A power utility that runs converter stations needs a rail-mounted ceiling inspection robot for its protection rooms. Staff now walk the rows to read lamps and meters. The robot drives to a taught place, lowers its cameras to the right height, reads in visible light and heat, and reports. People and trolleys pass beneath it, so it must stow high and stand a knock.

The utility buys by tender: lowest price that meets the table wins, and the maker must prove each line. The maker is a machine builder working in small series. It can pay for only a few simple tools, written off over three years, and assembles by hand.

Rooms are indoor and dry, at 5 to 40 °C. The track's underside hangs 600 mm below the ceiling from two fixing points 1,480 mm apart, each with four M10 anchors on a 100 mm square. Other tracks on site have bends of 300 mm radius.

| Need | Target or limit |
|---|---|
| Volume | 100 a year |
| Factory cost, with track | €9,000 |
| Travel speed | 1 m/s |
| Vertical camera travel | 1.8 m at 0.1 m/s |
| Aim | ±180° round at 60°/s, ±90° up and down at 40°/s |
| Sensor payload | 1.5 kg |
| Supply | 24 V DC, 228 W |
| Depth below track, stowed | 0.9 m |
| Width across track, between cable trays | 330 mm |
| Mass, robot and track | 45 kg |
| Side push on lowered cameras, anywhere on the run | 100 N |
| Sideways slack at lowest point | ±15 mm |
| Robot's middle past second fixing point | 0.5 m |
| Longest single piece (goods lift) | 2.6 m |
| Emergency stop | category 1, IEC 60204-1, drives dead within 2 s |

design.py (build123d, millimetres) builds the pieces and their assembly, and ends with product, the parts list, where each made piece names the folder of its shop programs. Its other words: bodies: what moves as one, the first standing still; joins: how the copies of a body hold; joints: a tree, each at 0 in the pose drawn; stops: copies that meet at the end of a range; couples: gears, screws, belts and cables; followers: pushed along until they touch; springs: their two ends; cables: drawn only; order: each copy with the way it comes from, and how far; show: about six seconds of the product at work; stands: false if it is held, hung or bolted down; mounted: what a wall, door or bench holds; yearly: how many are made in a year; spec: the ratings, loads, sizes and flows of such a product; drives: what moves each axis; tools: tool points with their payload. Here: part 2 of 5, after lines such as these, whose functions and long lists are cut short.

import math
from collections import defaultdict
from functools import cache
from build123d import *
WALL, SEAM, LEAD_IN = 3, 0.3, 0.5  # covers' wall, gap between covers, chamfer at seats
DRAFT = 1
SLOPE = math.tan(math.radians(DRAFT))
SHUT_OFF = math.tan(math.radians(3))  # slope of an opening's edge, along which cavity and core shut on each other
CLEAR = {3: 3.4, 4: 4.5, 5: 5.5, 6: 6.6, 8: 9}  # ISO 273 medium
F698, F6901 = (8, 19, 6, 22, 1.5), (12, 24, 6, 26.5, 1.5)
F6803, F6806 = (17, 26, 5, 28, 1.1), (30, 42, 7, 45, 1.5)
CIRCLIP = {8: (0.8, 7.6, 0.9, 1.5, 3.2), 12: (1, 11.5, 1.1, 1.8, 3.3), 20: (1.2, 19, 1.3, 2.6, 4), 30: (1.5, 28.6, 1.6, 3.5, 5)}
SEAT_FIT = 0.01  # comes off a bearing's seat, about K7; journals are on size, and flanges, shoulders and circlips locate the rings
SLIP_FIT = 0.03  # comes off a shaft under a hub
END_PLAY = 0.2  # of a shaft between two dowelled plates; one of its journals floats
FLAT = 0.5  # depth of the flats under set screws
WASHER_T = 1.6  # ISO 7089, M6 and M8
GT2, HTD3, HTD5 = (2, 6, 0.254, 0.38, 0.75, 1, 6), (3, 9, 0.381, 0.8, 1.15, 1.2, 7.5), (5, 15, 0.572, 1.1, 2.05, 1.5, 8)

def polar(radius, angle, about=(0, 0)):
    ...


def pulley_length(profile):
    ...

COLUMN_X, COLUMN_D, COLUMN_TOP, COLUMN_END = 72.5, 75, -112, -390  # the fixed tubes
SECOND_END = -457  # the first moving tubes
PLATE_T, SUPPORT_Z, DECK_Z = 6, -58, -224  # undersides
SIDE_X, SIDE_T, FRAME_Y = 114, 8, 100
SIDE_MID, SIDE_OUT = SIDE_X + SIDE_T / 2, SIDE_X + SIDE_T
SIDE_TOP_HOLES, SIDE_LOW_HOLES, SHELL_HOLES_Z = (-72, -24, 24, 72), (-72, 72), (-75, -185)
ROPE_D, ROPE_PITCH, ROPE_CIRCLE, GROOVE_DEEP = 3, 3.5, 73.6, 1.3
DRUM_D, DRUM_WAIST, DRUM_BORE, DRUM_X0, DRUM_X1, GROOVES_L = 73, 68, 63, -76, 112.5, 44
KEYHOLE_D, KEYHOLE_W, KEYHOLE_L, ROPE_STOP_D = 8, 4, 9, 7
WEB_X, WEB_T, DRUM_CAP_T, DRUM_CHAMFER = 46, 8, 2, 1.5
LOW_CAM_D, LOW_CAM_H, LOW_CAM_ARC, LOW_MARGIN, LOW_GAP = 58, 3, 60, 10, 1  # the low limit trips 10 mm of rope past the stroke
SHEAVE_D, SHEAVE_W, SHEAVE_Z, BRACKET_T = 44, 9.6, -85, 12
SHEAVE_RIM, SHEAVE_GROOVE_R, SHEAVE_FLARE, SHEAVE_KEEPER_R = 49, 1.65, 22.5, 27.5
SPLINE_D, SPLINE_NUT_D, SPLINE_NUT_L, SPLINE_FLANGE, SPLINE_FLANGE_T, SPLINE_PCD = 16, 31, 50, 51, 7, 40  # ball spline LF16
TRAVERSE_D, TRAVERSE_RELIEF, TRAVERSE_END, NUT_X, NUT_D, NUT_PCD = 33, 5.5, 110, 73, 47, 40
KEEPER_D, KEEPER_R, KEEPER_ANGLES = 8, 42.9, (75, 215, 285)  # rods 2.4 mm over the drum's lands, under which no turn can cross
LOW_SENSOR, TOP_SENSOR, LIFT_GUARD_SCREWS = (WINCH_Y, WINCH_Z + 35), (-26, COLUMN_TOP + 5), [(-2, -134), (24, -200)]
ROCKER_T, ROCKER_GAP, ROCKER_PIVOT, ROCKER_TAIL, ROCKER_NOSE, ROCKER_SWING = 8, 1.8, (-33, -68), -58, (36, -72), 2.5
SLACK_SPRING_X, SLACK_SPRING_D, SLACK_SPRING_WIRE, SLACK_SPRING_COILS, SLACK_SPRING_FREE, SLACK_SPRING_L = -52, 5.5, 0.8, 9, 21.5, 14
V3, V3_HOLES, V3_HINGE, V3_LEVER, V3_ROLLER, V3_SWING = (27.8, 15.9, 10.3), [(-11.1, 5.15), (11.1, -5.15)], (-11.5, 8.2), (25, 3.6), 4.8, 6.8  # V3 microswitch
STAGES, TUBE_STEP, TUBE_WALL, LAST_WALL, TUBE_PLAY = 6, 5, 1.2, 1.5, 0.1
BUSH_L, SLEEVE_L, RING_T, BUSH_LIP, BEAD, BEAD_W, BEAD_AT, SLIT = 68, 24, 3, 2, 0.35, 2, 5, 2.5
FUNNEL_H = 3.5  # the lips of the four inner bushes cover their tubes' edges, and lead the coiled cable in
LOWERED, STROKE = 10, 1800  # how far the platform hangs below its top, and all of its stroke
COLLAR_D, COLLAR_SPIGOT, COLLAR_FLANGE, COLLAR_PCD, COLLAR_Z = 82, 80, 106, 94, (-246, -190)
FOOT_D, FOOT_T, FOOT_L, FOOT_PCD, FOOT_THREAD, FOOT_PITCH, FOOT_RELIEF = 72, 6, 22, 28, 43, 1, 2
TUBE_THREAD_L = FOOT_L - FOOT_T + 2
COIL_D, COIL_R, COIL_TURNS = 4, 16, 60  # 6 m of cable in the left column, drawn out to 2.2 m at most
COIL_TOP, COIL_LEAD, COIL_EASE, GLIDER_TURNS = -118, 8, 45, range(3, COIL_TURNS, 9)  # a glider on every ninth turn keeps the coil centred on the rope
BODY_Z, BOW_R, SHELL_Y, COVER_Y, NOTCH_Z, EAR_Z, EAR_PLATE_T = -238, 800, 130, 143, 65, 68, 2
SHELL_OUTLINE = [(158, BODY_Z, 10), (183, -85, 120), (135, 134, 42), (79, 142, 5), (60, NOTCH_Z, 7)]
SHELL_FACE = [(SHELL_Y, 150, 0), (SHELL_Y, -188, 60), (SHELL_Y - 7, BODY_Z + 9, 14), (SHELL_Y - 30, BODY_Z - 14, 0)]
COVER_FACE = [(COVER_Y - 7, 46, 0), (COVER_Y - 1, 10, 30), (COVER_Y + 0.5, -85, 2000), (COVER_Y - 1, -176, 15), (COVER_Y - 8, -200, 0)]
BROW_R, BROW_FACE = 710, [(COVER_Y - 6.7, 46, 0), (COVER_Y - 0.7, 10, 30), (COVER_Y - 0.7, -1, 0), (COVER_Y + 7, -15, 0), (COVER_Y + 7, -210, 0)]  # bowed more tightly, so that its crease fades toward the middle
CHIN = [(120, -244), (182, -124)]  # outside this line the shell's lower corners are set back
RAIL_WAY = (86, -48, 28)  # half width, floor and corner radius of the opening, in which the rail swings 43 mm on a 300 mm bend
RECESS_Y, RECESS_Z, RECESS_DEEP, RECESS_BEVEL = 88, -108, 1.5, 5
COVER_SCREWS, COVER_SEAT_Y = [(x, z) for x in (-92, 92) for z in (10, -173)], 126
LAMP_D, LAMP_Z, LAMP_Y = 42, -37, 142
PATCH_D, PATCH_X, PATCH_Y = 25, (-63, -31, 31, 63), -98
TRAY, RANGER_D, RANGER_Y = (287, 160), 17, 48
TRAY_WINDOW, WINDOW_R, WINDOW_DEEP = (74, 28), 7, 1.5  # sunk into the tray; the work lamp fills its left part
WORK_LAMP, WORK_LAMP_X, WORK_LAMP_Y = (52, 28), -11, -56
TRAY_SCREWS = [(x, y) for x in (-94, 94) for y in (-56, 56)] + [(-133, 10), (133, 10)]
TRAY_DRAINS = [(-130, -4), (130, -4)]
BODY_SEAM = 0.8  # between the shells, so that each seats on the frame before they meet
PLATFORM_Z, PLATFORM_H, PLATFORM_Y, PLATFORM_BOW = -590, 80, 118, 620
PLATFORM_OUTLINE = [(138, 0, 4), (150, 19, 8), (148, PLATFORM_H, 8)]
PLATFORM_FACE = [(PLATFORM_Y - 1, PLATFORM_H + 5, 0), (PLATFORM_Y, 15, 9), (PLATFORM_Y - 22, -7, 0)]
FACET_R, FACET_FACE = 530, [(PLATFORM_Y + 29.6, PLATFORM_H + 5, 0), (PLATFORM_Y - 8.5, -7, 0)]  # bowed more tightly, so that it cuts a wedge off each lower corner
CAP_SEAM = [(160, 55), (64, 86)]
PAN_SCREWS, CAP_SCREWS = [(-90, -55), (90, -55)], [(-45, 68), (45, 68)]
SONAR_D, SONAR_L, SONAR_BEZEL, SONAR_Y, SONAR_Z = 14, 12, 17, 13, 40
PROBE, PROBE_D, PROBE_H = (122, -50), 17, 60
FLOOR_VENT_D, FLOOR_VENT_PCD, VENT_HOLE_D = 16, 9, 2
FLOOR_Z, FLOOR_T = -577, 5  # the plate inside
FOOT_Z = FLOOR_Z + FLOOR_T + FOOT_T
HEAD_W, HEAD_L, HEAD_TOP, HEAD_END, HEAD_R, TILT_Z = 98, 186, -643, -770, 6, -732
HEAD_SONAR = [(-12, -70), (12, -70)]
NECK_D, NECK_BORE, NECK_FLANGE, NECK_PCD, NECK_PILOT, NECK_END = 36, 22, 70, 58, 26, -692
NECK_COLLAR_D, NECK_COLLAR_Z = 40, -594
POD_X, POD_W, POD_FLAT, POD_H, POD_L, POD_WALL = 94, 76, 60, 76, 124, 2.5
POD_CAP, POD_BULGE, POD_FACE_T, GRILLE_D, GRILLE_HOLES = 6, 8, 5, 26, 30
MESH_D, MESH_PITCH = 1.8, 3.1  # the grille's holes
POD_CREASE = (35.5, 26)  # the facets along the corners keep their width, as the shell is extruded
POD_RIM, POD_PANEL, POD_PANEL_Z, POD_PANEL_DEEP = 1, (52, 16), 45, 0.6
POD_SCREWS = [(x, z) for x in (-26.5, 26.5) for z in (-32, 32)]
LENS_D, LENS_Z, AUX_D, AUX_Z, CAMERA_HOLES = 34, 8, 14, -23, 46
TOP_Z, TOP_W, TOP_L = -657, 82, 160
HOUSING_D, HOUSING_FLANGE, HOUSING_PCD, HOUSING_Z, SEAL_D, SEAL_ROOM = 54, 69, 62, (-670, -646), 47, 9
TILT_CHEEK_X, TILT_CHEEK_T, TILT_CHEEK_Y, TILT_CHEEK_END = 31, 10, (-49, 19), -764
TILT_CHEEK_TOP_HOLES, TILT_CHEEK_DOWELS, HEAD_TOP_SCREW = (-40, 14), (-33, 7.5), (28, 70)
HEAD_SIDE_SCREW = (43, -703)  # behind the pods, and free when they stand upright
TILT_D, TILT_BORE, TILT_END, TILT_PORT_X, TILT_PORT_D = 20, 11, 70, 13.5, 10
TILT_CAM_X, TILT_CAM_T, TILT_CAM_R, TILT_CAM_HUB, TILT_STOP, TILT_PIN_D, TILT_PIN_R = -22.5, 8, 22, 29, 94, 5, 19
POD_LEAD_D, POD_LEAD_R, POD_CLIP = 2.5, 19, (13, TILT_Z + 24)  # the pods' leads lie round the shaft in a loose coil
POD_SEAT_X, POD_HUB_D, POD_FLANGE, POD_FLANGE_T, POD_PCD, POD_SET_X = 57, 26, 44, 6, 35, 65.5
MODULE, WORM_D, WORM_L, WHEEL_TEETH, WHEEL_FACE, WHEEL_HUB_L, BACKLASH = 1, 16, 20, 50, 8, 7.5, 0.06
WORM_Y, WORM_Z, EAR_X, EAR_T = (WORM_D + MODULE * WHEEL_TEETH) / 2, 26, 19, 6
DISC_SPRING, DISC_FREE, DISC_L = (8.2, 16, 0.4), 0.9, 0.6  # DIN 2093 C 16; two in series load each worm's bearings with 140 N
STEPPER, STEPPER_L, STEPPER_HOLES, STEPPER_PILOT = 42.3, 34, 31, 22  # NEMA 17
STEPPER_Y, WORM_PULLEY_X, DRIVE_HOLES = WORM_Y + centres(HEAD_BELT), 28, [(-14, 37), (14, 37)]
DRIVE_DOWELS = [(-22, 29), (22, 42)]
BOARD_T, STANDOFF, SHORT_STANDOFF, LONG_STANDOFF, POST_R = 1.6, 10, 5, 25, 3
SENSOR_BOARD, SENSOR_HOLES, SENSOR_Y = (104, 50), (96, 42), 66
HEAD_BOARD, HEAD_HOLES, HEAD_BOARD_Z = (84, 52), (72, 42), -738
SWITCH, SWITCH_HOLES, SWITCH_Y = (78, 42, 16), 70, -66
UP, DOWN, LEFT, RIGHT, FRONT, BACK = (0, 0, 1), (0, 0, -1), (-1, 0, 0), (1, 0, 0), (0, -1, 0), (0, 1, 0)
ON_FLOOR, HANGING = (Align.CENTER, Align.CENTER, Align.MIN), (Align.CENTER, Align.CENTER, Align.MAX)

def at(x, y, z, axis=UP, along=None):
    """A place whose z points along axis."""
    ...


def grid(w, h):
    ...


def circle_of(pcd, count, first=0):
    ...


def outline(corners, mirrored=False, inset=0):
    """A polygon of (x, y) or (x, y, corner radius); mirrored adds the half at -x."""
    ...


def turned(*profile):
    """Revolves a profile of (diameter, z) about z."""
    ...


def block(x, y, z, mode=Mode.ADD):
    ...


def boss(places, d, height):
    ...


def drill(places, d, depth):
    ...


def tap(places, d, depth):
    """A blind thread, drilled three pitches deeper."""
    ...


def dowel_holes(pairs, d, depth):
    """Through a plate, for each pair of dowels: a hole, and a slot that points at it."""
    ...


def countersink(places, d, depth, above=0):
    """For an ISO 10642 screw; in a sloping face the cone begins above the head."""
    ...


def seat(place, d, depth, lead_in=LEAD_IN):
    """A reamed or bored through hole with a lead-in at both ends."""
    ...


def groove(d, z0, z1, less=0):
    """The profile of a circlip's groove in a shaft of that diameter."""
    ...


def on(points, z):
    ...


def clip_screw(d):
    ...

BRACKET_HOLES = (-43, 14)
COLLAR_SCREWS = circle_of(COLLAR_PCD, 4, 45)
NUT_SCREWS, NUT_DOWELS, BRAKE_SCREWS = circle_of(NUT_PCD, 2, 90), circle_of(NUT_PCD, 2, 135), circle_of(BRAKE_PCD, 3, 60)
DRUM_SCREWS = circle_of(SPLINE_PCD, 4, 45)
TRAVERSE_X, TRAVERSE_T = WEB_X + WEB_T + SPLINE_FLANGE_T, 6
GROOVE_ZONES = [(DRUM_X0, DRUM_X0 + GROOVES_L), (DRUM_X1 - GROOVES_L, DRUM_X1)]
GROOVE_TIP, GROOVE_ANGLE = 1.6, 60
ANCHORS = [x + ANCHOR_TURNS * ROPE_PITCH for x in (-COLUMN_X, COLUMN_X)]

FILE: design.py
def helical_cut(part, section, lead, z0, z1):
    """Cuts a right-hand groove whose section, a list of (radius, z), lies at +x."""
    path = Helix(lead, lead, section[0][0], mode=Mode.PRIVATE)
    turn = Solid.sweep(Face(Wire.make_polygon([(r, 0, z) for r, z in section])), path, is_frenet=True)
    for k in range(math.ceil((z1 - z0) / lead)):
        part = part.cut(Pos(0, 0, z0 + k * lead) * turn)
    return part


def drum_blank():
    (a, b), (c, d) = GROOVE_ZONES
    with BuildPart() as p:
        turned((DRUM_BORE + 1, a), (DRUM_D, a), (DRUM_D, b), (DRUM_WAIST, b), (DRUM_WAIST, c), (DRUM_D, c), (DRUM_D, d - DRUM_CHAMFER), (DRUM_D - 2 * DRUM_CHAMFER, d), (DRUM_BORE + 1, d), (DRUM_BORE, d - LEAD_IN),
               (DRUM_BORE, WEB_X + WEB_T), (SPLINE_NUT_D, WEB_X + WEB_T), (SPLINE_NUT_D, WEB_X), (DRUM_BORE, WEB_X), (DRUM_BORE, a + LEAD_IN))
    return p.part


def make_drum():
    """Of each rope's turns two are dead; its swaged stop lies behind a keyhole, whose wide end is then plugged."""
    root, rim = DRUM_D / 2 - GROOVE_DEEP, GROOVE_DEEP + 0.1
    mouth = GROOVE_TIP / 2 + rim * math.tan(math.radians(GROOVE_ANGLE / 2))
    section = [(root, -GROOVE_TIP / 2), (root + rim, -mouth), (root + rim, mouth), (root, GROOVE_TIP / 2)]
    grooved = drum_blank()
    for (z0, z1), anchor in zip(GROOVE_ZONES, ANCHORS):
        grooved = helical_cut(grooved, section, ROPE_PITCH, anchor - ROPE_PITCH * math.ceil((anchor - z0) / ROPE_PITCH + 0.5), z1 + ROPE_PITCH / 2)
    with BuildPart() as p:
        add(grooved)
        drill(on(DRUM_SCREWS, WEB_X + WEB_T), CLEAR[4], WEB_T)
        with BuildSketch(Plane.YZ.offset(DRUM_D / 2)):
            with Locations(*[(KEYHOLE_L / 2, z) for z in ANCHORS]):
                SlotCenterToCenter(KEYHOLE_L, KEYHOLE_W)
            with Locations(*[(KEYHOLE_L, z) for z in ANCHORS]):
                Circle(KEYHOLE_D / 2)
        extrude(amount=-8, mode=Mode.SUBTRACT)
    return p.part


def sector(radius, start, end):
    """Covers the angles from start to end, less than 180 degrees, out to that radius."""
    return outline([(0, 0), *[polar(2 * radius, a) for a in (start, (start + end) / 2, end)]])


def drum_cap_blank():
    d, rim, t = DRUM_BORE + 0.08, DRUM_D + 3, DRUM_CAP_T
    with BuildPart() as p:
        turned((SPLINE_D + 1, -t), (LOW_CAM_D, -t), (LOW_CAM_D, -t - LOW_CAM_H), (rim, -t - LOW_CAM_H), (rim, 0), (d, 0), (d, 9), (d - 2, 10), (DRUM_BORE - 7, 10), (DRUM_BORE - 7, 1), (SPLINE_D + 1, 1))
    return p.part


def make_drum_cap():
    """Pressed into the drum. The traverse brings its cam within the low limit's reach on the last turn only, and the cam's edge trips it."""
    with BuildPart() as p:
        add(drum_cap_blank())
        with BuildSketch(Plane.XY.offset(-DRUM_CAP_T)):
            Circle(DRUM_D)
            add(sector(DRUM_D, 0, LOW_CAM_ARC), mode=Mode.SUBTRACT)
        extrude(amount=-LOW_CAM_H, mode=Mode.SUBTRACT)
    return p.part


def make_keeper_rod():
    with BuildPart() as p:
        Cylinder(KEEPER_D / 2, 2 * SIDE_X)
        tap([at(0, 0, k * SIDE_X, (0, 0, k)) for k in (-1, 1)], 4, 9)
    return p.part


def make_traverse_screw():
    """M33 x 3.5, which shifts the drum one groove a turn."""
    low, z, pilot, bore, d = TRAVERSE_X, TRAVERSE_X + TRAVERSE_T, DRUM_BORE - 0.05, 22, TRAVERSE_D
    with BuildPart() as p:
        turned((bore, low), (pilot - 1, low), (pilot, low + LEAD_IN), (pilot, z), (d - 5, z), (d - 5, z + TRAVERSE_RELIEF), (d, z + TRAVERSE_RELIEF), (d, TRAVERSE_END - 2), (d - 4, TRAVERSE_END), (bore, TRAVERSE_END))
        drill(on(DRUM_SCREWS, z), 4, TRAVERSE_T)
    return p.part


def make_traverse_nut():
    with BuildPart() as p:
        turned((TRAVERSE_D, NUT_X), (NUT_D - 1, NUT_X), (NUT_D, NUT_X + 0.5), (NUT_D, SIDE_X), (TRAVERSE_D, SIDE_X))
        tap(on(NUT_SCREWS, SIDE_X), 4, 9)
        drill(on(NUT_DOWELS, SIDE_X), 3, 8)
    return p.part


def make_sheave():
    w, rim, r = SHEAVE_W / 2, SHEAVE_RIM / 2, SHEAVE_GROOVE_R
    root = (SHEAVE_D - ROPE_D) / 2
    x, z = polar(r, 90 + SHEAVE_FLARE, (root + r, 0))
    mouth = z + (rim - x) * math.tan(math.radians(SHEAVE_FLARE))
    with BuildPart() as p:
        with BuildSketch(Plane.XZ):
            with BuildLine():
                Polyline((x, z), (rim, mouth), (rim, w), (4.05, w), (4.05, -w), (rim, -w), (rim, -mouth), (x, -z))
                ThreePointArc((x, -z), (root, 0), (x, z))
            make_face()
        revolve(axis=Axis.Z)
    return p.part


SHEAVE_KEEPERS = [polar(SHEAVE_KEEPER_R, a, (0, SHEAVE_Z)) for a in (30, 150)]
SLACK_SWITCH = at(ROCKER_NOSE[0] + V3_HINGE[0] + V3_LEVER[0], ROCKER_NOSE[1] - V3_ROLLER / 2 - V3_HINGE[1] - V3_LEVER[1], BRACKET_T + V3[2], DOWN, LEFT)
SLACK_SCREWS = [SLACK_SWITCH * at(x, y, 0, DOWN) for x, y in V3_HOLES]


def make_sheave_bracket():
    """Drawn upright, under the support plate; it carries a rocker and its switch, and its lower edge is the tubes' top stop."""
    with BuildPart() as p:
        extrude(outline([(-50, SUPPORT_Z, 2), (-50, -74, 6), (-31, COLUMN_TOP, 3), (16, COLUMN_TOP, 3), (30, -97, 8), (66, -97, 6), (66, -76, 4), (24, SUPPORT_Z, 2)]), amount=BRACKET_T)
        drill([(0, SHEAVE_Z, BRACKET_T)], 28, BRACKET_T)
        drill([(*ROCKER_PIVOT, BRACKET_T)], 6, BRACKET_T)
        drill([at(*TOP_SENSOR, BRACKET_T), *SLACK_SCREWS], 3, BRACKET_T + V3[2])
        tap([at(x, SUPPORT_Z, BRACKET_T / 2, BACK) for x in BRACKET_HOLES], 4, 9)
    return p.part


def make_sheave_rocker():
    """Drawn as the bracket is. The support plate stops its tail and its nose; the made-up rope goes on with the sheave, between two pins."""
    nose, under = ROCKER_NOSE[0] + 3, ROCKER_NOSE[1]
    rise = (nose - ROCKER_PIVOT[0]) * math.sin(math.radians(ROCKER_SWING))
    with BuildPart() as p:
        extrude(outline([(ROCKER_TAIL, SUPPORT_Z, 1), (ROCKER_TAIL, -77, 3), (-20, -79, 6), (-8, SHEAVE_Z - 9, 6), (8, SHEAVE_Z - 9, 6), (16, -78, 4), (28, -77, 2), (31, under, 2.7), (nose, under, 1),
                         (nose, SUPPORT_Z - rise, 1), (ROCKER_TAIL + 14, SUPPORT_Z)]), amount=ROCKER_T)
        drill([(*ROCKER_PIVOT, ROCKER_T)], 8, ROCKER_T)
        drill([(0, SHEAVE_Z, ROCKER_T)], 6, ROCKER_T)
        drill(on(SHEAVE_KEEPERS, ROCKER_T), 4, ROCKER_T)
        drill([at(SLACK_SPRING_X, SUPPORT_Z, ROCKER_T / 2, BACK)], SLACK_SPRING_D + 0.6, SLACK_SPRING_L)
    return p.part


def make_slack_spring():
    return make_ring(SLACK_SPRING_D - 2 * SLACK_SPRING_WIRE, SLACK_SPRING_D, SLACK_SPRING_L)


# Columns: tube 0 is fixed to the deck, tube 6 to the platform


def tube_sizes(k):
    """Outside, bore, and the heights of its lower and upper end."""
    d = COLUMN_D - k * TUBE_STEP
    low, high = {0: COLUMN_END, 1: SECOND_END}.get(k, FOOT_Z), COLUMN_TOP - LOWERED * (k > 0) - BUSH_LIP * (k in (1, 2)) - FUNNEL_H * (k > 2)
    return d, d - 2 * (LAST_WALL if k == STAGES else TUBE_WALL), low, high


def stage_stroke(k):
    """How far tube k can slide out of the one round it, from where it is drawn."""
    return tube_sizes(k)[3] - BUSH_L - tube_sizes(k - 1)[2] - SLEEVE_L


def make_tube(k):
    d, bore, low, high = tube_sizes(k)
    length, a, b = high - low, BEAD_AT, BEAD_AT + BEAD_W
    bush_groove = [(d, length - b), (d - 2 * BEAD, length - b), (d - 2 * BEAD, length - a), (d, length - a)] * (k > 0)
    ring_groove = [(bore, b), (bore + 2 * BEAD, b), (bore + 2 * BEAD, a), (bore, a)] * (k < STAGES)
    with BuildPart() as p:
        turned((bore, 0), (d, 0), *bush_groove, (d, length), (bore, length), *ring_groove)
        if k == STAGES:
            drill([at(0, 0, 0, DOWN)], FOOT_THREAD, TUBE_THREAD_L)
    return p.part


def slit():
    """Lets a sleeve follow its tube, and spring off it once the next tube is out of the way."""
    block((-SLIT / 2, SLIT / 2), (0, COLUMN_D), (-BUSH_L, BUSH_L), Mode.SUBTRACT)


def make_guide_bush(k):
    """Snaps over the top of tube k and slides in the tube round it. The first has a lip, by which its tube rides on the second; from the third on, a funnel."""
    (d, bore, *_), outer, a, b = tube_sizes(k), tube_sizes(k - 1)[1] - TUBE_PLAY, -BEAD_AT - 0.05, 0.05 - BEAD_AT - BEAD_W
    lip = [(outer, BUSH_LIP), (tube_sizes(2)[1] + 0.4, BUSH_LIP), (tube_sizes(2)[1] + 0.4, 0)]
    funnel = [(outer, FUNNEL_H), (outer - 0.8, FUNNEL_H), (bore + 0.1, 0.5), (bore + 0.1, 0)]
    top = {1: lip, 2: [(outer, 0)]}.get(k, funnel)
    with BuildPart() as p:
        turned((d, -BUSH_L), (outer - 0.6, -BUSH_L), (outer, 0.3 - BUSH_L), *top, (d, 0), (d, a), (d - 2 * BEAD, a), (d - 2 * BEAD, b + 0.9), (d, b))
        slit()
    return p.part


def make_stop_ring(k):
    """Snaps into the lower end of tube k; guides the next tube and stops its bush."""
    d, bore, inner = *tube_sizes(k)[:2], tube_sizes(k + 1)[0] + TUBE_PLAY
    a, b = BEAD_AT + 0.05, BEAD_AT + BEAD_W - 0.05
    rim = [(inner, 0)] if k > 1 else [(inner, -RING_T), (d + 2 * (k == 0), -RING_T), (d + 2 * (k == 0), 0)]
    with BuildPart() as p:
        turned(*rim, (bore, 0), (bore, a), (bore + 2 * BEAD, a), (bore + 2 * BEAD, b - 0.9), (bore, b), (bore, SLEEVE_L - 0.3), (bore - 0.6, SLEEVE_L), (inner, SLEEVE_L))
        slit()
    return p.part


def make_collar():
    """Holds a fixed tube, bonded; its flange lies under the deck at z = 0."""
    low, high, bore = COLLAR_Z[0] - DECK_Z, COLLAR_Z[1] - DECK_Z, COLUMN_D + 0.1
    with BuildPart() as p:
        turned((bore, low), (COLLAR_D - 2, low), (COLLAR_D, low + 1), (COLLAR_D, -8), (COLLAR_FLANGE, -8), (COLLAR_FLANGE, 0), (COLLAR_SPIGOT, 0), (COLLAR_SPIGOT, high - 0.5), (COLLAR_SPIGOT - 1, high), (bore + 1, high), (bore, high - 0.5))
        drill(on(COLLAR_SCREWS, 0), 5, 8)
    return p.part


FOOT_SCREWS = [polar(FOOT_PCD / 2, a) for a in (-30, 210)]
CABLE_SLOT, CABLE_SLOT_Y = 7, 14


def make_foot():
    """Screwed into the smallest tube, with the coiled cable laid in its slot; it carries the tubes that are not yet drawn out."""
    d, top = FOOT_THREAD, FOOT_L - FOOT_T
    with BuildPart() as p:
        turned((CLEAR[6], -FOOT_T), (FOOT_D, -FOOT_T), (FOOT_D, 0), (d - 1.6, 0), (d - 1.6, FOOT_RELIEF), (d, FOOT_RELIEF), (d, top - 1), (d - 2, top), (CLEAR[6], top))
        with BuildSketch(Plane.XY.offset(-FOOT_T)):
            with Locations((0, CABLE_SLOT_Y + FOOT_D / 2)):
                SlotCenterToCenter(FOOT_D, CABLE_SLOT, rotation=90)
        extrude(amount=FOOT_L, mode=Mode.SUBTRACT)
        tap([at(x, y, -FOOT_T, DOWN) for x, y in FOOT_SCREWS], 5, 10)
    return p.part


COIL_END, COIL_STEPS = FOOT_Z + FOOT_L, 8 * COIL_TURNS + 4


def coil_height(k):
    """After k eighths of a turn; steep at both ends, where it leaves the straight."""
    drop = lambda n: COIL_EASE * (1 - math.exp(-n / 1.5))
    return COIL_TOP - COIL_LEAD - drop(k) + drop(COIL_STEPS - k) - COIL_EASE + (COIL_END - COIL_TOP + 2 * (COIL_LEAD + COIL_EASE)) * k / COIL_STEPS


def make_cable_glider():
    """Its eye snaps over the rope and slides on it; its two clips snap onto one turn of the coiled cable."""
    rise, wall, width = (coil_height(COIL_STEPS / 2) - coil_height(COIL_STEPS / 2 + 4)) / 2, 1.1, 4
    with BuildPart() as p:
        with BuildSketch(Plane.YZ):
            Rectangle(2 * COIL_R, 3)
            for k in (-1, 1):
                with Locations(Pos(k * COIL_R, -k * rise) * Rot(0, 0, 90 - 90 * k)):
                    Circle(COIL_D / 2 + wall)
                    Circle(COIL_D / 2, mode=Mode.SUBTRACT)
                    Rectangle(COIL_D, 0.8 * COIL_D, align=(Align.MIN, Align.CENTER), mode=Mode.SUBTRACT)
        extrude(amount=width / 2, both=True)
        Cylinder(5, 6)
        seat(at(0, 0, 3), ROPE_D + 1, 6)
        block((0, 5), (-0.4 * ROPE_D, 0.4 * ROPE_D), (-3, 3), Mode.SUBTRACT)
    return p.part


# Body covers


def bowed(face, radius, inset=0):
    """A solid whose front is the profile (y, z, corner radius), bowed along the rail."""
    axis = Axis((0, radius - max(y for y, _, _ in face), 0), UP)
    corners = [(-y, z, r) for y, z, r in face] + [(20, face[-1][1]), (20, face[0][1])]
    with BuildPart() as p:
        revolve((Plane.YZ * outline(corners, inset=inset)).rotate(axis, -30), axis=axis, revolution_arc=60)
    return p.part


def front_rim(part):
    """The edges between a cover's bowed front and its sides."""
    front = part.faces().filter_by(lambda f: abs(f.normal_at().Y) > 2 * SLOPE and f.geom_type != GeomType.PLANE)
    edges = [e for f in front for e in f.edges()]
    return [e for e in edges if sum(e.is_same(other) for other in edges) == 1]


def ridges(part):
    """The sharp outside edges."""
    found = []
    for e in part.edges():
        normals = [f.normal_at(e @ 0.5) for f in part.faces() if any(e.is_same(other) for other in f.edges())]
        a, b = normals[0], normals[-1]
        if a.get_angle(b) > 10 and not part.is_inside(e @ 0.5 + (a - b).normalized() * 0.05):
            found.append(e)
    return found


def drafted(sketch, start, end, mode=Mode.ADD):
    """From y = -start to y = -end, narrowing by the draft."""
    extrude(Plane.XZ.offset(start) * sketch, amount=end - start, taper=DRAFT, mode=mode)


def stud(places, d, height, mode=Mode.ADD):
    """A moulded boss or pocket, which widens by the draft."""
    with Locations(*places):
        Cone(d / 2, d / 2 + height * SLOPE, height, align=ON_FLOOR, mode=mode)


def chin_corners(inset):
    """All that lies in front of the shell's two lower corners."""
    with BuildPart() as p:
        extrude(Plane.XZ.offset(SHELL_Y) * outline([*[(x - inset, z) for x, z in CHIN], (260, CHIN[1][1]), (260, BODY_Z - 60), (CHIN[0][0], BODY_Z - 60)]), amount=RECESS_Y - SHELL_Y, taper=20)
        mirror(about=Plane.YZ)
        add(Pos(0, RECESS_DEEP, 0) * bowed(SHELL_FACE, BOW_R, inset), mode=Mode.SUBTRACT)
    return p.part


@cache
def shell_body():
    with BuildPart() as p:
        drafted(outline(SHELL_OUTLINE, True, (BODY_SEAM / 2 - FRAME_Y) * SLOPE), BODY_SEAM / 2, COVER_Y)
        add(bowed(SHELL_FACE, BOW_R), mode=Mode.INTERSECT)
        fillet(front_rim(p.part), 4)
        add(chin_corners(0), mode=Mode.SUBTRACT)
    return p.part


def shell_room():
    """The ends are thicker by half the depth of their sunk panels; the inside corners are rounded with half the wall."""
    with BuildPart() as p:
        drafted(outline([(x - RECESS_DEEP / 2 * (z < 0), z, r) for x, z, r in SHELL_OUTLINE], True, WALL - FRAME_Y * SLOPE), 0, COVER_Y)
        add(bowed(SHELL_FACE, BOW_R, WALL), mode=Mode.INTERSECT)
        add(chin_corners(WALL), mode=Mode.SUBTRACT)
        fillet([e for e in ridges(p.part) if e.center().Y < -COVER_Y / 2], WALL / 2)
    return p.part


def shell_ends(deep, front, top, radius=0):
    """All that lies over the lower ends of the shell, from that depth outward."""
    (x0, z0, _), (x1, z1, _) = SHELL_OUTLINE[:2]
    lean = (x1 - x0) / (z1 - z0)
    with BuildPart() as p:
        extrude(Plane.YZ * outline([(front, BODY_Z - 5), (front, top, radius)], True), amount=250, both=True)
        x = FRAME_Y * SLOPE - deep
        drafted(outline([(x0 + x - 10 * lean, z0 - 10), (x1 + x, z1)], True), 0, COVER_Y, Mode.SUBTRACT)
        block((-250, 250), (0, front), (BODY_Z - 5, top), Mode.SUBTRACT)
    return p.part


def end_panels():
    """The sunk panels, with a bevelled frame."""
    with BuildPart() as p:
        add(shell_ends(RECESS_DEEP, RECESS_Y, RECESS_Z, 12).solids().sort_by(Axis.X)[-1])
        floor = p.faces().sort_by(Axis.X)[0]
        chamfer([e for e in floor.edges() if e.center().Y < -1 and e.center().Z > BODY_Z], RECESS_BEVEL, RECESS_DEEP - SEAM, reference=floor)
        mirror(about=Plane.YZ)
    return p.part


def tray_outline(more=0):
    x, y = TRAY[0] / 2 + more, TRAY[1] / 2 + more
    return outline([(x, -y, 10), (x + y * SHUT_OFF, 0), (x, y, 10)], True)


def shell_openings():
    """For the rail and the tray."""
    y, z, corner = RAIL_WAY
    way = [(0, z - y * SHUT_OFF), (y, z, corner), (y, EAR_Z), (FRAME_Y, EAR_Z + (FRAME_Y - y) * SHUT_OFF), (FRAME_Y, 200)]
    with BuildPart() as p:
        extrude(Plane.YZ * outline(way, True), amount=250, both=True)
        extrude(Plane.XY.offset(BODY_Z + WALL) * tray_outline(SEAM), amount=-50)
    return p.part


FRAME_SCREWS = [at(x, -FRAME_Y, z, FRONT) for x in (-SIDE_MID, SIDE_MID) for z in SHELL_HOLES_Z]  # under the face cover
COVER_SEATS = [at(x, -COVER_SEAT_Y, z, FRONT) for x, z in COVER_SCREWS]


@cache
def make_rear_shell():
    """Drawn as the front half."""
    with BuildPart() as p:
        add(shell_body())
        add(shell_room(), mode=Mode.SUBTRACT)
        add(end_panels(), mode=Mode.SUBTRACT)
        add(shell_openings(), mode=Mode.SUBTRACT)
        extrude(Plane.XZ.offset(FRAME_Y) * outline([(110, -162, 10), (110, -6, 20)], True), amount=50, mode=Mode.SUBTRACT)  # service window, and room for the drum's cap
        stud(FRAME_SCREWS, 11, 19.5)
        stud([s * Pos(0, 0, 4) for s in FRAME_SCREWS], 7.6, 24, Mode.SUBTRACT)
        drill([s * Pos(0, 0, 4) for s in FRAME_SCREWS], CLEAR[4], 4)
        stud([s * Pos(0, 0, -9.5) for s in COVER_SEATS], 10, 6.5)
        stud([s * at(0, 0, 0, DOWN) for s in COVER_SEATS], 10, 3)
        drill(COVER_SEATS, 5, 7.5)
    return p.part


def make_front_shell():
    with BuildPart() as p:
        add(make_rear_shell())
        drill([at(x, PATCH_Y, BODY_Z - 1, DOWN) for x in PATCH_X], 15, WALL + 2)
    return p.part


def make_ear_plate():
    """Closes the back of an ear"""
    with BuildPart() as p:
        with BuildSketch():
            add(outline(SHELL_OUTLINE, True, SEAM))
            add(outline([(0, EAR_Z + 1), (200, EAR_Z + 1), (200, 200), (0, 200)]), mode=Mode.INTERSECT)
        extrude(amount=EAR_PLATE_T)
    return p.part


def cover_outline(inset=0):
    with BuildSketch() as sketch:
        with BuildLine():
            Polyline((0, -190), (141, -190), (147, -175), (157, -171), (187, -98))
            ThreePointArc((187, -98), (180, -55), (157, 3))
            Line((157, 3), (144, 6))
            ThreePointArc((144, 6), (75, 30), (0, 38))
            mirror(about=Plane.YZ)
        make_face()
        fillet(sketch.vertices().filter_by(lambda v: abs(v.X) > 180), 30)
        fillet(sketch.vertices().filter_by(lambda v: 100 < abs(v.X) < 160), 6)
        if inset:
            offset(amount=-inset)
    return sketch.sketch


@cache
def cover_body(inset=0):
    with BuildPart() as p:
        drafted(cover_outline(inset), FRAME_Y, COVER_Y + 5)
        add(bowed(COVER_FACE, BOW_R, inset), mode=Mode.INTERSECT)
        fillet(front_rim(p.part), 4 - inset)
        add(bowed(BROW_FACE, BROW_R, inset), mode=Mode.INTERSECT)
    return p.part


def behind_cover():
    return bowed([(SHELL_Y + SEAM, 100, 0), (SHELL_Y + SEAM, -250, 0)], BOW_R)


def make_face_cover():
    with BuildPart() as p:
        add(cover_body())
        add(cover_body(WALL), mode=Mode.SUBTRACT)
        add(behind_cover(), mode=Mode.SUBTRACT)
        stud(COVER_SEATS, 14, 8.5)
        drill([s * Pos(0, 0, 15) for s in COVER_SEATS], CLEAR[4], 15)
        stud([s * Pos(0, 0, 2.5) for s in COVER_SEATS], 8, 6, Mode.SUBTRACT)
        stud([s * Pos(0, 0, 8.5) for s in COVER_SEATS], 11.4, 6, Mode.SUBTRACT)
        stud([at(0, WALL + 1 - LAMP_Y, LAMP_Z, FRONT)], LAMP_D + 6, 2.5)
        stud([at(0, -LAMP_Y, LAMP_Z, FRONT)], LAMP_D + 0.6, 5, Mode.SUBTRACT)
        stud([at(0, WALL + 1 - LAMP_Y, LAMP_Z, FRONT)], 30.5, 5, Mode.SUBTRACT)
    return p.part


def make_bottom_tray():
    with BuildPart() as p:
        extrude(tray_outline(), amount=WALL)
        boss(on(TRAY_SCREWS, 0), 12, DECK_Z - BODY_Z)
        boss([(0, RANGER_Y, 0)], RANGER_D + 6, 10)
        with BuildSketch():
            with Locations((0, WORK_LAMP_Y)):
                RectangleRounded(TRAY_WINDOW[0] + 6, TRAY_WINDOW[1] + 6, WINDOW_R + 3)
        extrude(amount=7)
        with BuildSketch():
            with Locations((0, WORK_LAMP_Y)):
                RectangleRounded(TRAY_WINDOW[0] + 0.4, TRAY_WINDOW[1] + 0.4, WINDOW_R + 0.2)
        extrude(amount=WINDOW_DEEP, mode=Mode.SUBTRACT)
        with BuildSketch():
            with Locations((WORK_LAMP_X, WORK_LAMP_Y)):
                RectangleRounded(WORK_LAMP[0] + 0.4, WORK_LAMP[1] + 0.4, WINDOW_R + 0.2)
            with Locations((-COLUMN_X, 0), (COLUMN_X, 0)):
                Circle(COLLAR_D / 2 + 0.5)
            with Locations((0, RANGER_Y)):
                Circle(RANGER_D / 2 + 0.2)
        extrude(amount=10, mode=Mode.SUBTRACT)
        screws = [at(x, y, 0, DOWN) for x, y in TRAY_SCREWS]
        drill(screws, CLEAR[3], 20)
        drill(screws, 6.5, 4)
        drill(on(TRAY_DRAINS, WALL), 3, WALL)
        block((-TRAY[0], TRAY[0]), (-BODY_SEAM / 2, BODY_SEAM / 2), (0, BODY_SEAM), Mode.SUBTRACT)  # carries the shells' seam across
    return p.part


# Platform

NECK_SCREWS, RING_SCREWS = circle_of(NECK_PCD, 4, 45), circle_of(35, 3, 90)
SENSOR_POSTS = [(x, SENSOR_Y + y) for x, y in grid(*SENSOR_HOLES)]
SWITCH_SCREWS = [(k * SWITCH_HOLES / 2, SWITCH_Y) for k in (-1, 1)]

def make_platform_plate():
    with BuildPart() as p:
        with BuildSketch():
            add(outline([(60, -94, 6), (100, -62, 6), (108, -20, 10), (108, 20, 10), (100, 62, 6), (60, 94, 6)], mirrored=True))
            Circle(NECK_PILOT / 2 + 0.1, mode=Mode.SUBTRACT)
            for y, width in ((SWITCH_Y, 54), (SENSOR_Y, 2 * HEAD_TOP_SCREW[0] + 14)):  # the driver reaches the rear head cover's screws through the wide one
                with Locations((0, y)):
                    RectangleRounded(width, 36, 6, mode=Mode.SUBTRACT)
            with Locations((-COLUMN_X, 31)):
                SlotOverall(36, CABLE_SLOT + 1, rotation=90, mode=Mode.SUBTRACT)
        extrude(amount=FLOOR_T)
        drill(on(NECK_SCREWS, FLOOR_T), CLEAR[5], FLOOR_T)
        drill([(x, 0, FLOOR_T) for x in (-COLUMN_X, COLUMN_X)], CLEAR[6], FLOOR_T)
        drill([(c + x, y, FLOOR_T) for c in (-COLUMN_X, COLUMN_X) for x, y in FOOT_SCREWS], CLEAR[5], FLOOR_T)
        drill(on([*RING_SCREWS, clip_screw(COIL_D)], FLOOR_T), 4, FLOOR_T)
        drill([(x, k * y, FLOOR_T) for x, y in PAN_SCREWS for k in (-1, 1)] + on(SENSOR_POSTS + SWITCH_SCREWS, FLOOR_T), 3, FLOOR_T)
    return p.part


@cache
def platform_body(inset=0):
    """The front half of the platform, before its cap is parted from it."""
    with BuildPart() as p:
        start = 0 if inset else SEAM / 2
        drafted(outline(PLATFORM_OUTLINE, True, inset + (PAN_SCREWS[0][1] - POST_R + start) * SLOPE), start, PLATFORM_Y + 5)
        add(bowed(PLATFORM_FACE, PLATFORM_BOW, inset), mode=Mode.INTERSECT)
        fillet(front_rim(p.part), 1 if inset else 3.5)
        add(bowed(FACET_FACE, FACET_R, inset), mode=Mode.INTERSECT)
    return p.part


def platform_middle(more=0):
    """All that lies behind the cap's seam."""
    (x0, y0), (x1, y1) = CAP_SEAM
    with BuildPart() as p:
        extrude(Plane.XY.offset(-50) * outline([(2 * x0 - x1, 50), (2 * x0 - x1, y1 - 2 * y0 - more), (x1, -y1 - more)], True), amount=PLATFORM_H + 100)
    return p.part


SONAR_X = 150.4
CAP_SEATS = [at(x, -CAP_SEAM[1][1], z, FRONT) for x, z in CAP_SCREWS]
FLOOR_VENTS = [at(x, -SONAR_Y, 0, DOWN) for x in (-119, 119)]


def pan_notches():
    """For the columns, the ends of the rope studs, and the neck."""
    with BuildPart() as p:
        boss([(x, 0, PLATFORM_H - WALL - 1) for x in (-COLUMN_X, COLUMN_X)], tube_sizes(2)[0] + 3.5, 50)
        boss([at(x, 0, WALL, DOWN) for x in (-COLUMN_X, COLUMN_X)], 8, 50)
        boss([at(0, 0, WALL, DOWN)], NECK_COLLAR_D + 1, 50)
    return p.part


@cache
def pan_moulding():
    """Drawn as the front half."""
    with BuildPart() as p:
        add(platform_body())
        add(platform_body(WALL), mode=Mode.SUBTRACT)
        for x, z in CAP_SCREWS:  # lugs for the cap
            block((x - 6, x + 6), (-CAP_SEAM[1][1] - 1, WALL - CAP_SEAM[1][1]), (z - 6, PLATFORM_H - 2))
        add(platform_middle(), mode=Mode.INTERSECT)
        drill(CAP_SEATS, CLEAR[3], WALL)
        stud(FLOOR_VENTS, FLOOR_VENT_D, 2, Mode.SUBTRACT)
        add(pan_notches(), mode=Mode.SUBTRACT)
    return p.part


@cache
def make_rear_pan():
    with BuildPart() as p:
        add(pan_moulding())
        countersink([at(x, y, 0, DOWN) for x, y in PAN_SCREWS], 3, WALL + 1, 0.5)
        drill([at(k * (SONAR_X + 2), -SONAR_Y, SONAR_Z, (k, 0, 0)) for k in (-1, 1)], SONAR_D, 8)
        drill([vent * Pos(x, y, 0) for vent in FLOOR_VENTS for x, y in circle_of(FLOOR_VENT_PCD, 6)], VENT_HOLE_D, WALL)
    return p.part


def make_front_pan():
    with BuildPart() as p:
        add(make_rear_pan())
        drill([(*PROBE, PLATFORM_H + 1)], 12.4, WALL + 2)
    return p.part


def air_slots():
    with BuildPart() as p:
        with BuildSketch(Plane.YZ):
            with Locations((-84, 52)):
                SlotOverall(38, 5, rotation=90)
        extrude(amount=250, both=True)
        block((-135, 135), (-100, 0), (0, PLATFORM_H), Mode.SUBTRACT)
    return p.part


def make_platform_cap():
    with BuildPart() as p:
        add(platform_body())
        add(platform_body(WALL), mode=Mode.SUBTRACT)
        add(platform_middle(SEAM), mode=Mode.SUBTRACT)
        add(air_slots(), mode=Mode.SUBTRACT)
        stud(CAP_SEATS, 8, 28)
        drill([s * at(0, 0, 0, DOWN) for s in CAP_SEATS], 4, 5)
        stud([s * at(0, 0, 26, DOWN) for s in CAP_SEATS], 3.2, 21, Mode.SUBTRACT)
    return p.part


# Head

PAN_WHEEL_Z, TILT_WHEEL_X = TOP_Z - WORM_Z, WORM_Z - TILT_CHEEK_X
SEAL_FLOOR = HOUSING_Z[1] - SEAL_ROOM
HOUSING_SCREWS = circle_of(HOUSING_PCD, 3, 30)


def make_neck():
    """The hollow pan spindle, fixed under the platform's plate."""
    d, shoulder, clip = F6806[0], SEAL_FLOOR + F6806[4], PAN_WHEEL_Z - WHEEL_FACE / 2
    slip, journal = d - SLIP_FIT, HOUSING_Z[0] - F6806[4]
    with BuildPart() as p:
        turned((NECK_BORE, NECK_END), (d - 1, NECK_END), (slip, NECK_END + 0.5), *groove(d, clip - CIRCLIP[d][2], clip, SLIP_FIT), (slip, journal - 2), (d, journal), (d, shoulder), (NECK_D - 2, shoulder), (NECK_D, shoulder + 1.5), (NECK_D, NECK_COLLAR_Z),
               (NECK_COLLAR_D, NECK_COLLAR_Z), (NECK_COLLAR_D, FLOOR_Z - 8), (NECK_FLANGE, FLOOR_Z - 8), (NECK_FLANGE, FLOOR_Z), (NECK_PILOT, FLOOR_Z), (NECK_PILOT, FLOOR_Z + 3.5), (NECK_PILOT - 1, FLOOR_Z + 4), (NECK_BORE, FLOOR_Z + 4))
        drill(on(NECK_SCREWS, FLOOR_Z), 5, 8)
        block((d / 2 - FLAT, d), (-d, d), (PAN_WHEEL_Z + 4, PAN_WHEEL_Z + 11), Mode.SUBTRACT)
    return p.part


def make_pan_housing():
    (low, high), bore, flange = HOUSING_Z, F6806[1] - SEAT_FIT, TOP_Z + PLATE_T
    with BuildPart() as p:
        turned((bore + 1, low), (HOUSING_D - 1, low), (HOUSING_D - 0.05, low + 0.5), (HOUSING_D - 0.05, flange), (HOUSING_FLANGE, flange), (HOUSING_FLANGE, high), (SEAL_D + 1, high), (SEAL_D, high - 1), (SEAL_D, SEAL_FLOOR),
               (bore + 1, SEAL_FLOOR), (bore, SEAL_FLOOR - LEAD_IN), (bore, low + LEAD_IN))
        drill(on(HOUSING_SCREWS, high), 3, high - flange)
    return p.part


TILT_CHEEK_MID = TILT_CHEEK_X + TILT_CHEEK_T / 2
HEAD_DOWELS = [[(-u, v) for u, v in DRIVE_DOWELS], *[[(x, y) for y in TILT_CHEEK_DOWELS[::-1]] for x in (-TILT_CHEEK_MID, TILT_CHEEK_MID)]]
TILT_DRIVE_DOWELS = [[(-v, TILT_Z + u) for u, v in DRIVE_DOWELS]]


def make_head_plate():
    with BuildPart() as p:
        with BuildSketch():
            RectangleRounded(TOP_W, TOP_L, 8)
            with Locations((0, -60), (0, 60)):
                RectangleRounded(38, 26, 6, mode=Mode.SUBTRACT)
        extrude(amount=PLATE_T)
        drill([(0, 0, PLATE_T)], HOUSING_D, PLATE_T)
        drill(on(HOUSING_SCREWS, PLATE_T), CLEAR[3], PLATE_T)
        dowel_holes(HEAD_DOWELS, 3, PLATE_T)
        drill(on(DRIVE_HOLES, PLATE_T) + [(x, y, PLATE_T) for x in (-TILT_CHEEK_MID, TILT_CHEEK_MID) for y in TILT_CHEEK_TOP_HOLES], CLEAR[4], PLATE_T)
        drill(on(grid(2 * HEAD_TOP_SCREW[0], 2 * HEAD_TOP_SCREW[1]), PLATE_T), 3, PLATE_T)
    return p.part


HOME_SCREWS = {1: (-14, PAN_WHEEL_Z + 8.3), -1: (-14, TILT_Z - 18.5)}  # by cheek; each sensor's top face lies 1 mm from its target, the pan wheel's set screw or the tilt cam
TILT_CAM_ARC = 360 - 2 * (TILT_STOP + math.degrees(math.asin(TILT_PIN_D / 2 / TILT_PIN_R)))
TILT_PIN = polar(TILT_PIN_R, 90 + TILT_CAM_ARC / 2, (0, TILT_Z))
POD_CLIP_SCREW = (POD_CLIP[0], POD_CLIP[1] + POD_LEAD_D + 8)
HEAD_POSTS_Z = [HEAD_BOARD_Z + k * HEAD_HOLES[1] / 2 for k in (-1, 1)]


def make_tilt_cheek():
    """Drawn upright: x is the robot's y, y its height. Its top edge is milled square, and dowelled."""
    (x0, x1), (arm, z), t = TILT_CHEEK_Y, HEAD_SIDE_SCREW, TILT_CHEEK_T
    with BuildPart() as p:
        with BuildSketch():
            add(outline([(x0, TOP_Z), (x1, TOP_Z), (x1, z + 6, 2), (arm + 6, z + 6, 4), (arm + 6, z - 6, 4), (x1, z - 6, 2), (x1, TILT_CHEEK_END, 2), (-16, TILT_CHEEK_END, 6), (x0, TILT_Z - 22, 6)]))
            with Locations((-27, -692)):
                RectangleRounded(18, 36, 6, mode=Mode.SUBTRACT)
        extrude(amount=t)
        seat(at(0, TILT_Z, t), F6803[1] - SEAT_FIT, t)
        drill([(-v, TILT_Z + u, t) for u, v in DRIVE_HOLES], CLEAR[4], t)
        drill(on([(-arm, z), (arm, z), *HOME_SCREWS.values()], t), 3, t)
        dowel_holes(TILT_DRIVE_DOWELS, 3, t)
        drill([(*TILT_PIN, t)], TILT_PIN_D, t)
        drill([(*POD_CLIP_SCREW, t)], 4, t)
        tap([at(x, TOP_Z, t / 2, BACK) for x in TILT_CHEEK_TOP_HOLES], 4, 9)
        drill([at(x, TOP_Z, t / 2, BACK) for x in TILT_CHEEK_DOWELS], 3, 8)
        tap([at(x1, z, t / 2, RIGHT) for z in HEAD_POSTS_Z], 3, 7)
    return p.part


def make_drive_bracket():
    """Holds a worm and its motor; the worm wheel turns about z, the worm along x."""
    inner, outer, near, far, end, bar = EAR_X, EAR_X + EAR_T, WORM_Y - 12.5, WORM_Y + 12.5, STEPPER_Y + 21, (28, 42)
    with BuildPart() as p:
        extrude(outline([(-outer, near), (-inner, near), (-inner, bar[0], 5.5), (inner, bar[0], 5.5), (inner, near), (outer, near), (outer, end), (inner, end), (inner, bar[1], 5.5), (9 - inner, bar[1], 10), (-inner, far), (-outer, far)]), amount=8)
        block((-outer, -inner), (near, far), (0, WORM_Z + 13))
        block((inner, outer), (near, end), (0, WORM_Z + 21))
        ears = [at(k * outer, WORM_Y, WORM_Z, (k, 0, 0)) for k in (-1, 1)]
        drill(ears, F698[1] - SEAT_FIT, EAR_T)
        with BuildSketch(Plane.YZ.offset(inner)):  # slots tighten the belt
            with Locations((STEPPER_Y, WORM_Z)):
                SlotCenterToCenter(1.5, STEPPER_PILOT + 0.2)
                with GridLocations(STEPPER_HOLES, STEPPER_HOLES, 2, 2):
                    SlotCenterToCenter(1.5, CLEAR[3])
        extrude(amount=EAR_T, mode=Mode.SUBTRACT)
        drill(on(DRIVE_HOLES, 8), 4, 8)
        drill([at(u, v, 0, DOWN) for u, v in DRIVE_DOWELS], 3, 8)
    return p.part


WORM_LEAD, WORM_ROOT, WORM_TIP = math.pi * MODULE, WORM_D - 2.5 * MODULE, 0.68
WORM_CLIP, WORM_END = EAR_X + EAR_T + F698[4], WORM_PULLEY_X + pulley_length(GT2)
WORM_SHOULDER = WORM_CLIP - F698[2] - 0.5
WORM_SEAT = WORM_CLIP + 2 * DISC_L  # the nut is tightened to 4 N m against this shoulder, so the springs alone load the bearings
WORM_THREAD = (-WORM_SEAT - WASHER_T - 4, -WORM_SEAT - WASHER_T)  # M6


def worm_blank(stock=0):
    """stock: what its journals keep for grinding."""
    d, tip, w, s = F698[0], WORM_D + 2 * MODULE, WORM_L / 2, WORM_SHOULDER
    a, b = WORM_THREAD
    threaded = [(0, a), (4.6, a), (6, a + 0.7), (6, b), (4.6, b), (4.6, -WORM_SEAT)]
    profile = [(d, -WORM_SEAT), (d, -s), (11, -s), (11, -w - 3.5), (tip, -w), (tip, w), (11, w + 3.5), (11, s), (d, s),
               *groove(d, WORM_CLIP, WORM_CLIP + CIRCLIP[d][2]), (d, WORM_END - 0.5), (d - 1, WORM_END), (0, WORM_END)]
    with BuildPart() as p:
        turned(*threaded, *[(size + stock * (size == d), z) for size, z in profile])
    return p.part


def make_worm():
    """Module 1, one start, right hand; its lead angle of 3.6 degrees locks itself."""
    root, deep = WORM_ROOT / 2, 2.25 * MODULE + 0.1
    mouth = WORM_TIP / 2 + deep * math.tan(math.radians(20))
    with BuildPart() as p:
        add(helical_cut(worm_blank(), [(root, -WORM_TIP / 2), (root + deep, -mouth), (root + deep, mouth), (root, WORM_TIP / 2)], WORM_LEAD, -5 * WORM_LEAD, 4.5 * WORM_LEAD))
        block((F698[0] / 2 - FLAT, 5), (-5, 5), (WORM_END - 7, WORM_END), Mode.SUBTRACT)
    return p.part


WHEEL_HELIX = math.degrees(math.atan(MODULE / WORM_D))


def wheel_section():
    """Involute teeth of 20 degrees, one of them on +x."""
    pitch, pressure = MODULE * WHEEL_TEETH / 2, math.radians(20)
    base, involute = pitch * math.cos(pressure), lambda a: math.tan(a) - a
    half = lambda r: math.degrees((math.pi * MODULE / 2 - BACKLASH) / (2 * pitch) + involute(pressure) - involute(math.acos(base / r)))
    radii, step, edges = (pitch - 1.25 * MODULE, pitch, pitch + MODULE), 360 / WHEEL_TEETH, []
    for k in range(WHEEL_TEETH):
        rise, fall = [polar(r, k * step - half(r)) for r in radii], [polar(r, k * step + half(r)) for r in radii[::-1]]
        edges += [Edge.make_three_point_arc(*rise), Edge.make_line(rise[-1], fall[0]), Edge.make_three_point_arc(*fall), Edge.make_line(fall[-1], polar(radii[0], (k + 1) * step - half(radii[0])))]
    return Wire(edges)


def worm_wheel(bore, hub):
    w, top = WHEEL_FACE / 2, WHEEL_FACE / 2 + WHEEL_HUB_L
    twist = math.degrees(w * math.tan(math.radians(WHEEL_HELIX)) / (MODULE * WHEEL_TEETH / 2))
    with BuildPart() as p:
        add(Solid.make_loft([Pos(0, 0, k * w) * Rot(0, 0, k * twist) * wheel_section() for k in (-1, 1)], ruled=True))
        turned((0, w), (hub, w), (hub, top - 0.5), (bore + 4, top - 0.5), (bore + 4, top), (0, top))
        seat(at(0, 0, top), bore, top + w)
        drill([at(hub / 2, 0, w + 3.5, RIGHT)], 4, hub / 2)
    return p.part


def make_pan_wheel():
    return worm_wheel(F6806[0], 40)


def make_tilt_wheel():
    return worm_wheel(TILT_D, 32)


def make_tilt_shaft():
    """Hollow, for the pods' cables. Its flats face +x; the outer ones are closed, so that a pod can't slide off."""
    d, shoulder = F6803[0], TILT_CHEEK_X - F6803[4] - END_PLAY / 2
    half = [(TILT_D - SLIP_FIT, shoulder - 0.5), (TILT_D - 1, shoulder), (d, shoulder), (d, HEAD_W / 2 - 2), (d - SLIP_FIT, HEAD_W / 2), (d - SLIP_FIT, TILT_END - 1), (d - 1, TILT_END), (TILT_BORE + 2, TILT_END), (TILT_BORE, TILT_END - 1)]
    with BuildPart() as p:
        turned(*[(a, -z) for a, z in half[::-1]], *half)
        block((TILT_D / 2 - FLAT, TILT_D), (-d, d), (-shoulder, TILT_PORT_X + 8), Mode.SUBTRACT)
        for k in (-1, 1):
            block((d / 2 - FLAT, d), (-d, d), (k * (POD_SET_X - 3), k * (POD_SET_X + 3)), Mode.SUBTRACT)
        drill([at(TILT_D / 2, 0, TILT_PORT_X, RIGHT)], TILT_PORT_D, TILT_D / 2)
    return p.part


def make_tilt_cam():
    """Its flanks meet the stop pin. It covers the home sensor whenever the pods look down, and one flank passes it when they are level."""
    with BuildPart() as p:
        with BuildSketch():
            Circle(TILT_CAM_R)
            add(sector(TILT_CAM_R, -90, TILT_CAM_ARC - 90), mode=Mode.INTERSECT)
            Circle(TILT_CAM_HUB / 2)
        extrude(amount=TILT_CAM_T)
        seat(at(0, 0, TILT_CAM_T), TILT_D, TILT_CAM_T)
        drill([at(TILT_CAM_R, 0, TILT_CAM_T / 2, RIGHT)], 4, TILT_CAM_R)
    return p.part


HEAD_TOP_SCREWS = [at(k * HEAD_TOP_SCREW[0], -HEAD_TOP_SCREW[1], HEAD_TOP - TILT_Z) for k in (-1, 1)]
HEAD_SIDE_SCREWS = [at(k * HEAD_W / 2, -HEAD_SIDE_SCREW[0], HEAD_SIDE_SCREW[1] - TILT_Z, (k, 0, 0)) for k in (-1, 1)]


@cache
def head_body(inset=0):
    """The front half, about the tilt axis; it has its sizes where it lies on its standoffs."""
    half, top, low = HEAD_W / 2 + (HEAD_SIDE_SCREW[0] + POST_R) * SLOPE, HEAD_TOP - TILT_Z + (HEAD_TOP_SCREW[1] + POST_R) * SLOPE, HEAD_END - TILT_Z
    with BuildPart() as p:
        drafted(outline([(half, low), (half, top)], True, inset), SEAM / 2, HEAD_L / 2 - inset)
        fillet([e for e in p.edges() if e.center().Y < -1], HEAD_R - inset)
    return p.part


def head_notches():
    """For the neck and the tilt shaft."""
    with BuildPart() as p:
        boss([(0, 0, HEAD_TOP - TILT_Z - WALL)], NECK_D + 1.5, 50)
        boss([at(-HEAD_W, 0, 0, RIGHT)], F6803[0] + 2, 2 * HEAD_W)
    return p.part


@cache
def head_moulding():
    with BuildPart() as p:
        add(head_body())
        add(head_body(WALL), mode=Mode.SUBTRACT)
        add(head_notches(), mode=Mode.SUBTRACT)
    return p.part


@cache
def make_rear_head_cover():
    with BuildPart() as p:
        add(head_moulding())
        countersink(HEAD_TOP_SCREWS + HEAD_SIDE_SCREWS, 3, WALL + 1, 0.5)
    return p.part


def make_front_head_cover():
    with BuildPart() as p:
        add(make_rear_head_cover())
        drill([at(x, y, HEAD_END - TILT_Z, DOWN) for x, y in HEAD_SONAR], SONAR_D, WALL + 2)
    return p.part


# Pods: z runs toward the lens, y is up, and the head lies at +x

POD_SEAT = POD_X - POD_SEAT_X
POD_INNER, POD_CAP_SCREW = POD_SEAT - 6, 7 - POD_L / 2
HUB_SCREWS = circle_of(POD_PCD, 3)


def pod_outline(inset=0):
    x, y = POD_CREASE
    with BuildSketch() as sketch:
        with BuildLine():
            Polyline((0, POD_H / 2), (POD_FLAT / 2, POD_H / 2), (x, y))
            ThreePointArc((x, y), (POD_W / 2, 0), (x, -y))
            Polyline((x, -y), (POD_FLAT / 2, -POD_H / 2), (0, -POD_H / 2))
            mirror(about=Plane.YZ)
        make_face()
        fillet(sketch.vertices().filter_by(lambda v: abs(v.X) > 1), 3)
        if inset:
            offset(amount=-inset)
    return sketch.sketch


def pod_room():
    with BuildSketch() as sketch:
        add(pod_outline(POD_WALL))
        with Locations((POD_INNER + 10, 0)):
            Rectangle(20, POD_H, mode=Mode.SUBTRACT)
        for x, y in POD_SCREWS:
            with Locations((x + math.copysign(3, x), y + math.copysign(3, y))):
                RectangleRounded(13, 13, 3.5, mode=Mode.SUBTRACT)
    return sketch.sketch


def pod_section():
    with BuildSketch() as sketch:
        add(pod_outline())
        add(pod_room(), mode=Mode.SUBTRACT)
    return sketch.sketch


def make_pod_shell():
    with BuildPart() as p:
        extrude(pod_section(), amount=POD_L / 2, both=True)
        side = at(POD_SEAT, 0, 0, RIGHT, UP)
        drill([side * Pos(0, 0, 3)], POD_FLANGE + 1, 3)
        drill([side], POD_HUB_D, 7)
        drill([side * Pos(x, y, 0) for x, y in HUB_SCREWS], 3, 7)
        drill([at(POD_W / 2, 0, POD_CAP_SCREW, RIGHT)], CLEAR[3], 8)
        tap(on(POD_SCREWS, POD_L / 2), 3, 7)
        with BuildSketch(*[at(0, k * POD_H / 2, POD_PANEL_Z, (0, k, 0)) for k in (-1, 1)]):  # sunk panels
            RectangleRounded(*POD_PANEL, 2.6)
        extrude(amount=-POD_PANEL_DEEP, mode=Mode.SUBTRACT)
    return p.part


def make_pod_hub():
    """z runs toward the head; the set screw comes in along +x."""
    d, end, t = F6803[0], POD_SEAT_X - TILT_END, POD_FLANGE_T
    with BuildPart() as p:
        turned((d, end), (POD_HUB_D - 1, end), (POD_HUB_D - 0.05, end + 0.5), (POD_HUB_D - 0.05, 0), (POD_FLANGE, 0), (POD_FLANGE, t - 0.5), (POD_FLANGE - 1, t), (d + 1, t), (d, t - 0.5))
        countersink(on(HUB_SCREWS, t), 3, t)
        drill([at(POD_HUB_D / 2, 0, POD_SEAT_X - POD_SET_X, RIGHT)], 4, POD_HUB_D / 2)
    return p.part


def make_pod_cap():
    """Closes the back of a pod at z = 0."""
    crown, half = POD_CAP + POD_BULGE, POD_H / 2 + 1
    radius = (half**2 + POD_BULGE**2) / (2 * POD_BULGE)
    with BuildPart() as p:
        with BuildSketch(Plane.YZ):
            with BuildLine():
                Polyline((-half, -POD_CAP), (-half, 0), (half, 0), (half, -POD_CAP))
                ThreePointArc((half, -POD_CAP), (0, -crown), (-half, -POD_CAP))
            make_face()
        extrude(amount=POD_W, both=True)
        extrude(pod_outline(), amount=-crown - 1, mode=Mode.INTERSECT)
        fillet([e for e in p.edges() if e.bounding_box().max.Z < -1], 1.5)
        extrude(offset(pod_room(), -SEAM, mode=Mode.PRIVATE), amount=4)
        with BuildPart(mode=Mode.SUBTRACT):
            extrude(Plane.XY.offset(4) * offset(pod_room(), -2.5, mode=Mode.PRIVATE), amount=-crown - 4)
            with Locations(at(0, 0, radius - crown, RIGHT)):
                Cylinder(radius - 5, POD_W, mode=Mode.INTERSECT)
        block((POD_INNER - 8, POD_INNER - SEAM), (-6, 6), (-POD_CAP - 4, 12))
        drill([at(POD_INNER - SEAM, 0, POD_CAP_SCREW + POD_L / 2, RIGHT)], 4, 8)
        boss([(k * GRILLE_HOLES / 2, 0, 3 - crown) for k in (-1, 1)], 5.5, 6)
        extrude(Plane.XY.offset(2.2 - crown) * grille_outline(0.3), amount=-3, mode=Mode.SUBTRACT)
        drill([(0, 0, 0)], GRILLE_D - 5, crown)
        drill([at(k * GRILLE_HOLES / 2, 0, -crown, DOWN) for k in (-1, 1)], 1.7, crown)
    return p.part


def grille_outline(more=0):
    with BuildSketch() as sketch:
        Circle(GRILLE_D / 2 + more)
        SlotCenterToCenter(GRILLE_HOLES, 5 + 2 * more)
    return sketch.sketch


def make_grille():
    with BuildPart() as p:
        with BuildSketch():
            add(grille_outline())
            with Locations((0, 0), *[hole for ring in (1, 2, 3) for hole in circle_of(2 * ring * MESH_PITCH, 6 * ring)]):
                Circle(MESH_D / 2, mode=Mode.SUBTRACT)
            with Locations(*circle_of(GRILLE_HOLES, 2)):
                Circle(1.2, mode=Mode.SUBTRACT)
        extrude(amount=1)
    return p.part


CAMERA_SCREWS = [(k * CAMERA_HOLES / 2, LENS_Z) for k in (-1, 1)]


def make_pod_face():
    t = POD_FACE_T
    with BuildPart() as p:
        extrude(pod_outline(-POD_RIM), amount=t)
        drill([(0, LENS_Z, t)], LENS_D + 0.4, 2.5)
        drill([(0, LENS_Z, t)], LENS_D - 6, t)
        drill([(0, AUX_Z, t)], AUX_D + 0.3, t)
        countersink(on(POD_SCREWS + CAMERA_SCREWS, t), 3, t)
    return p.part
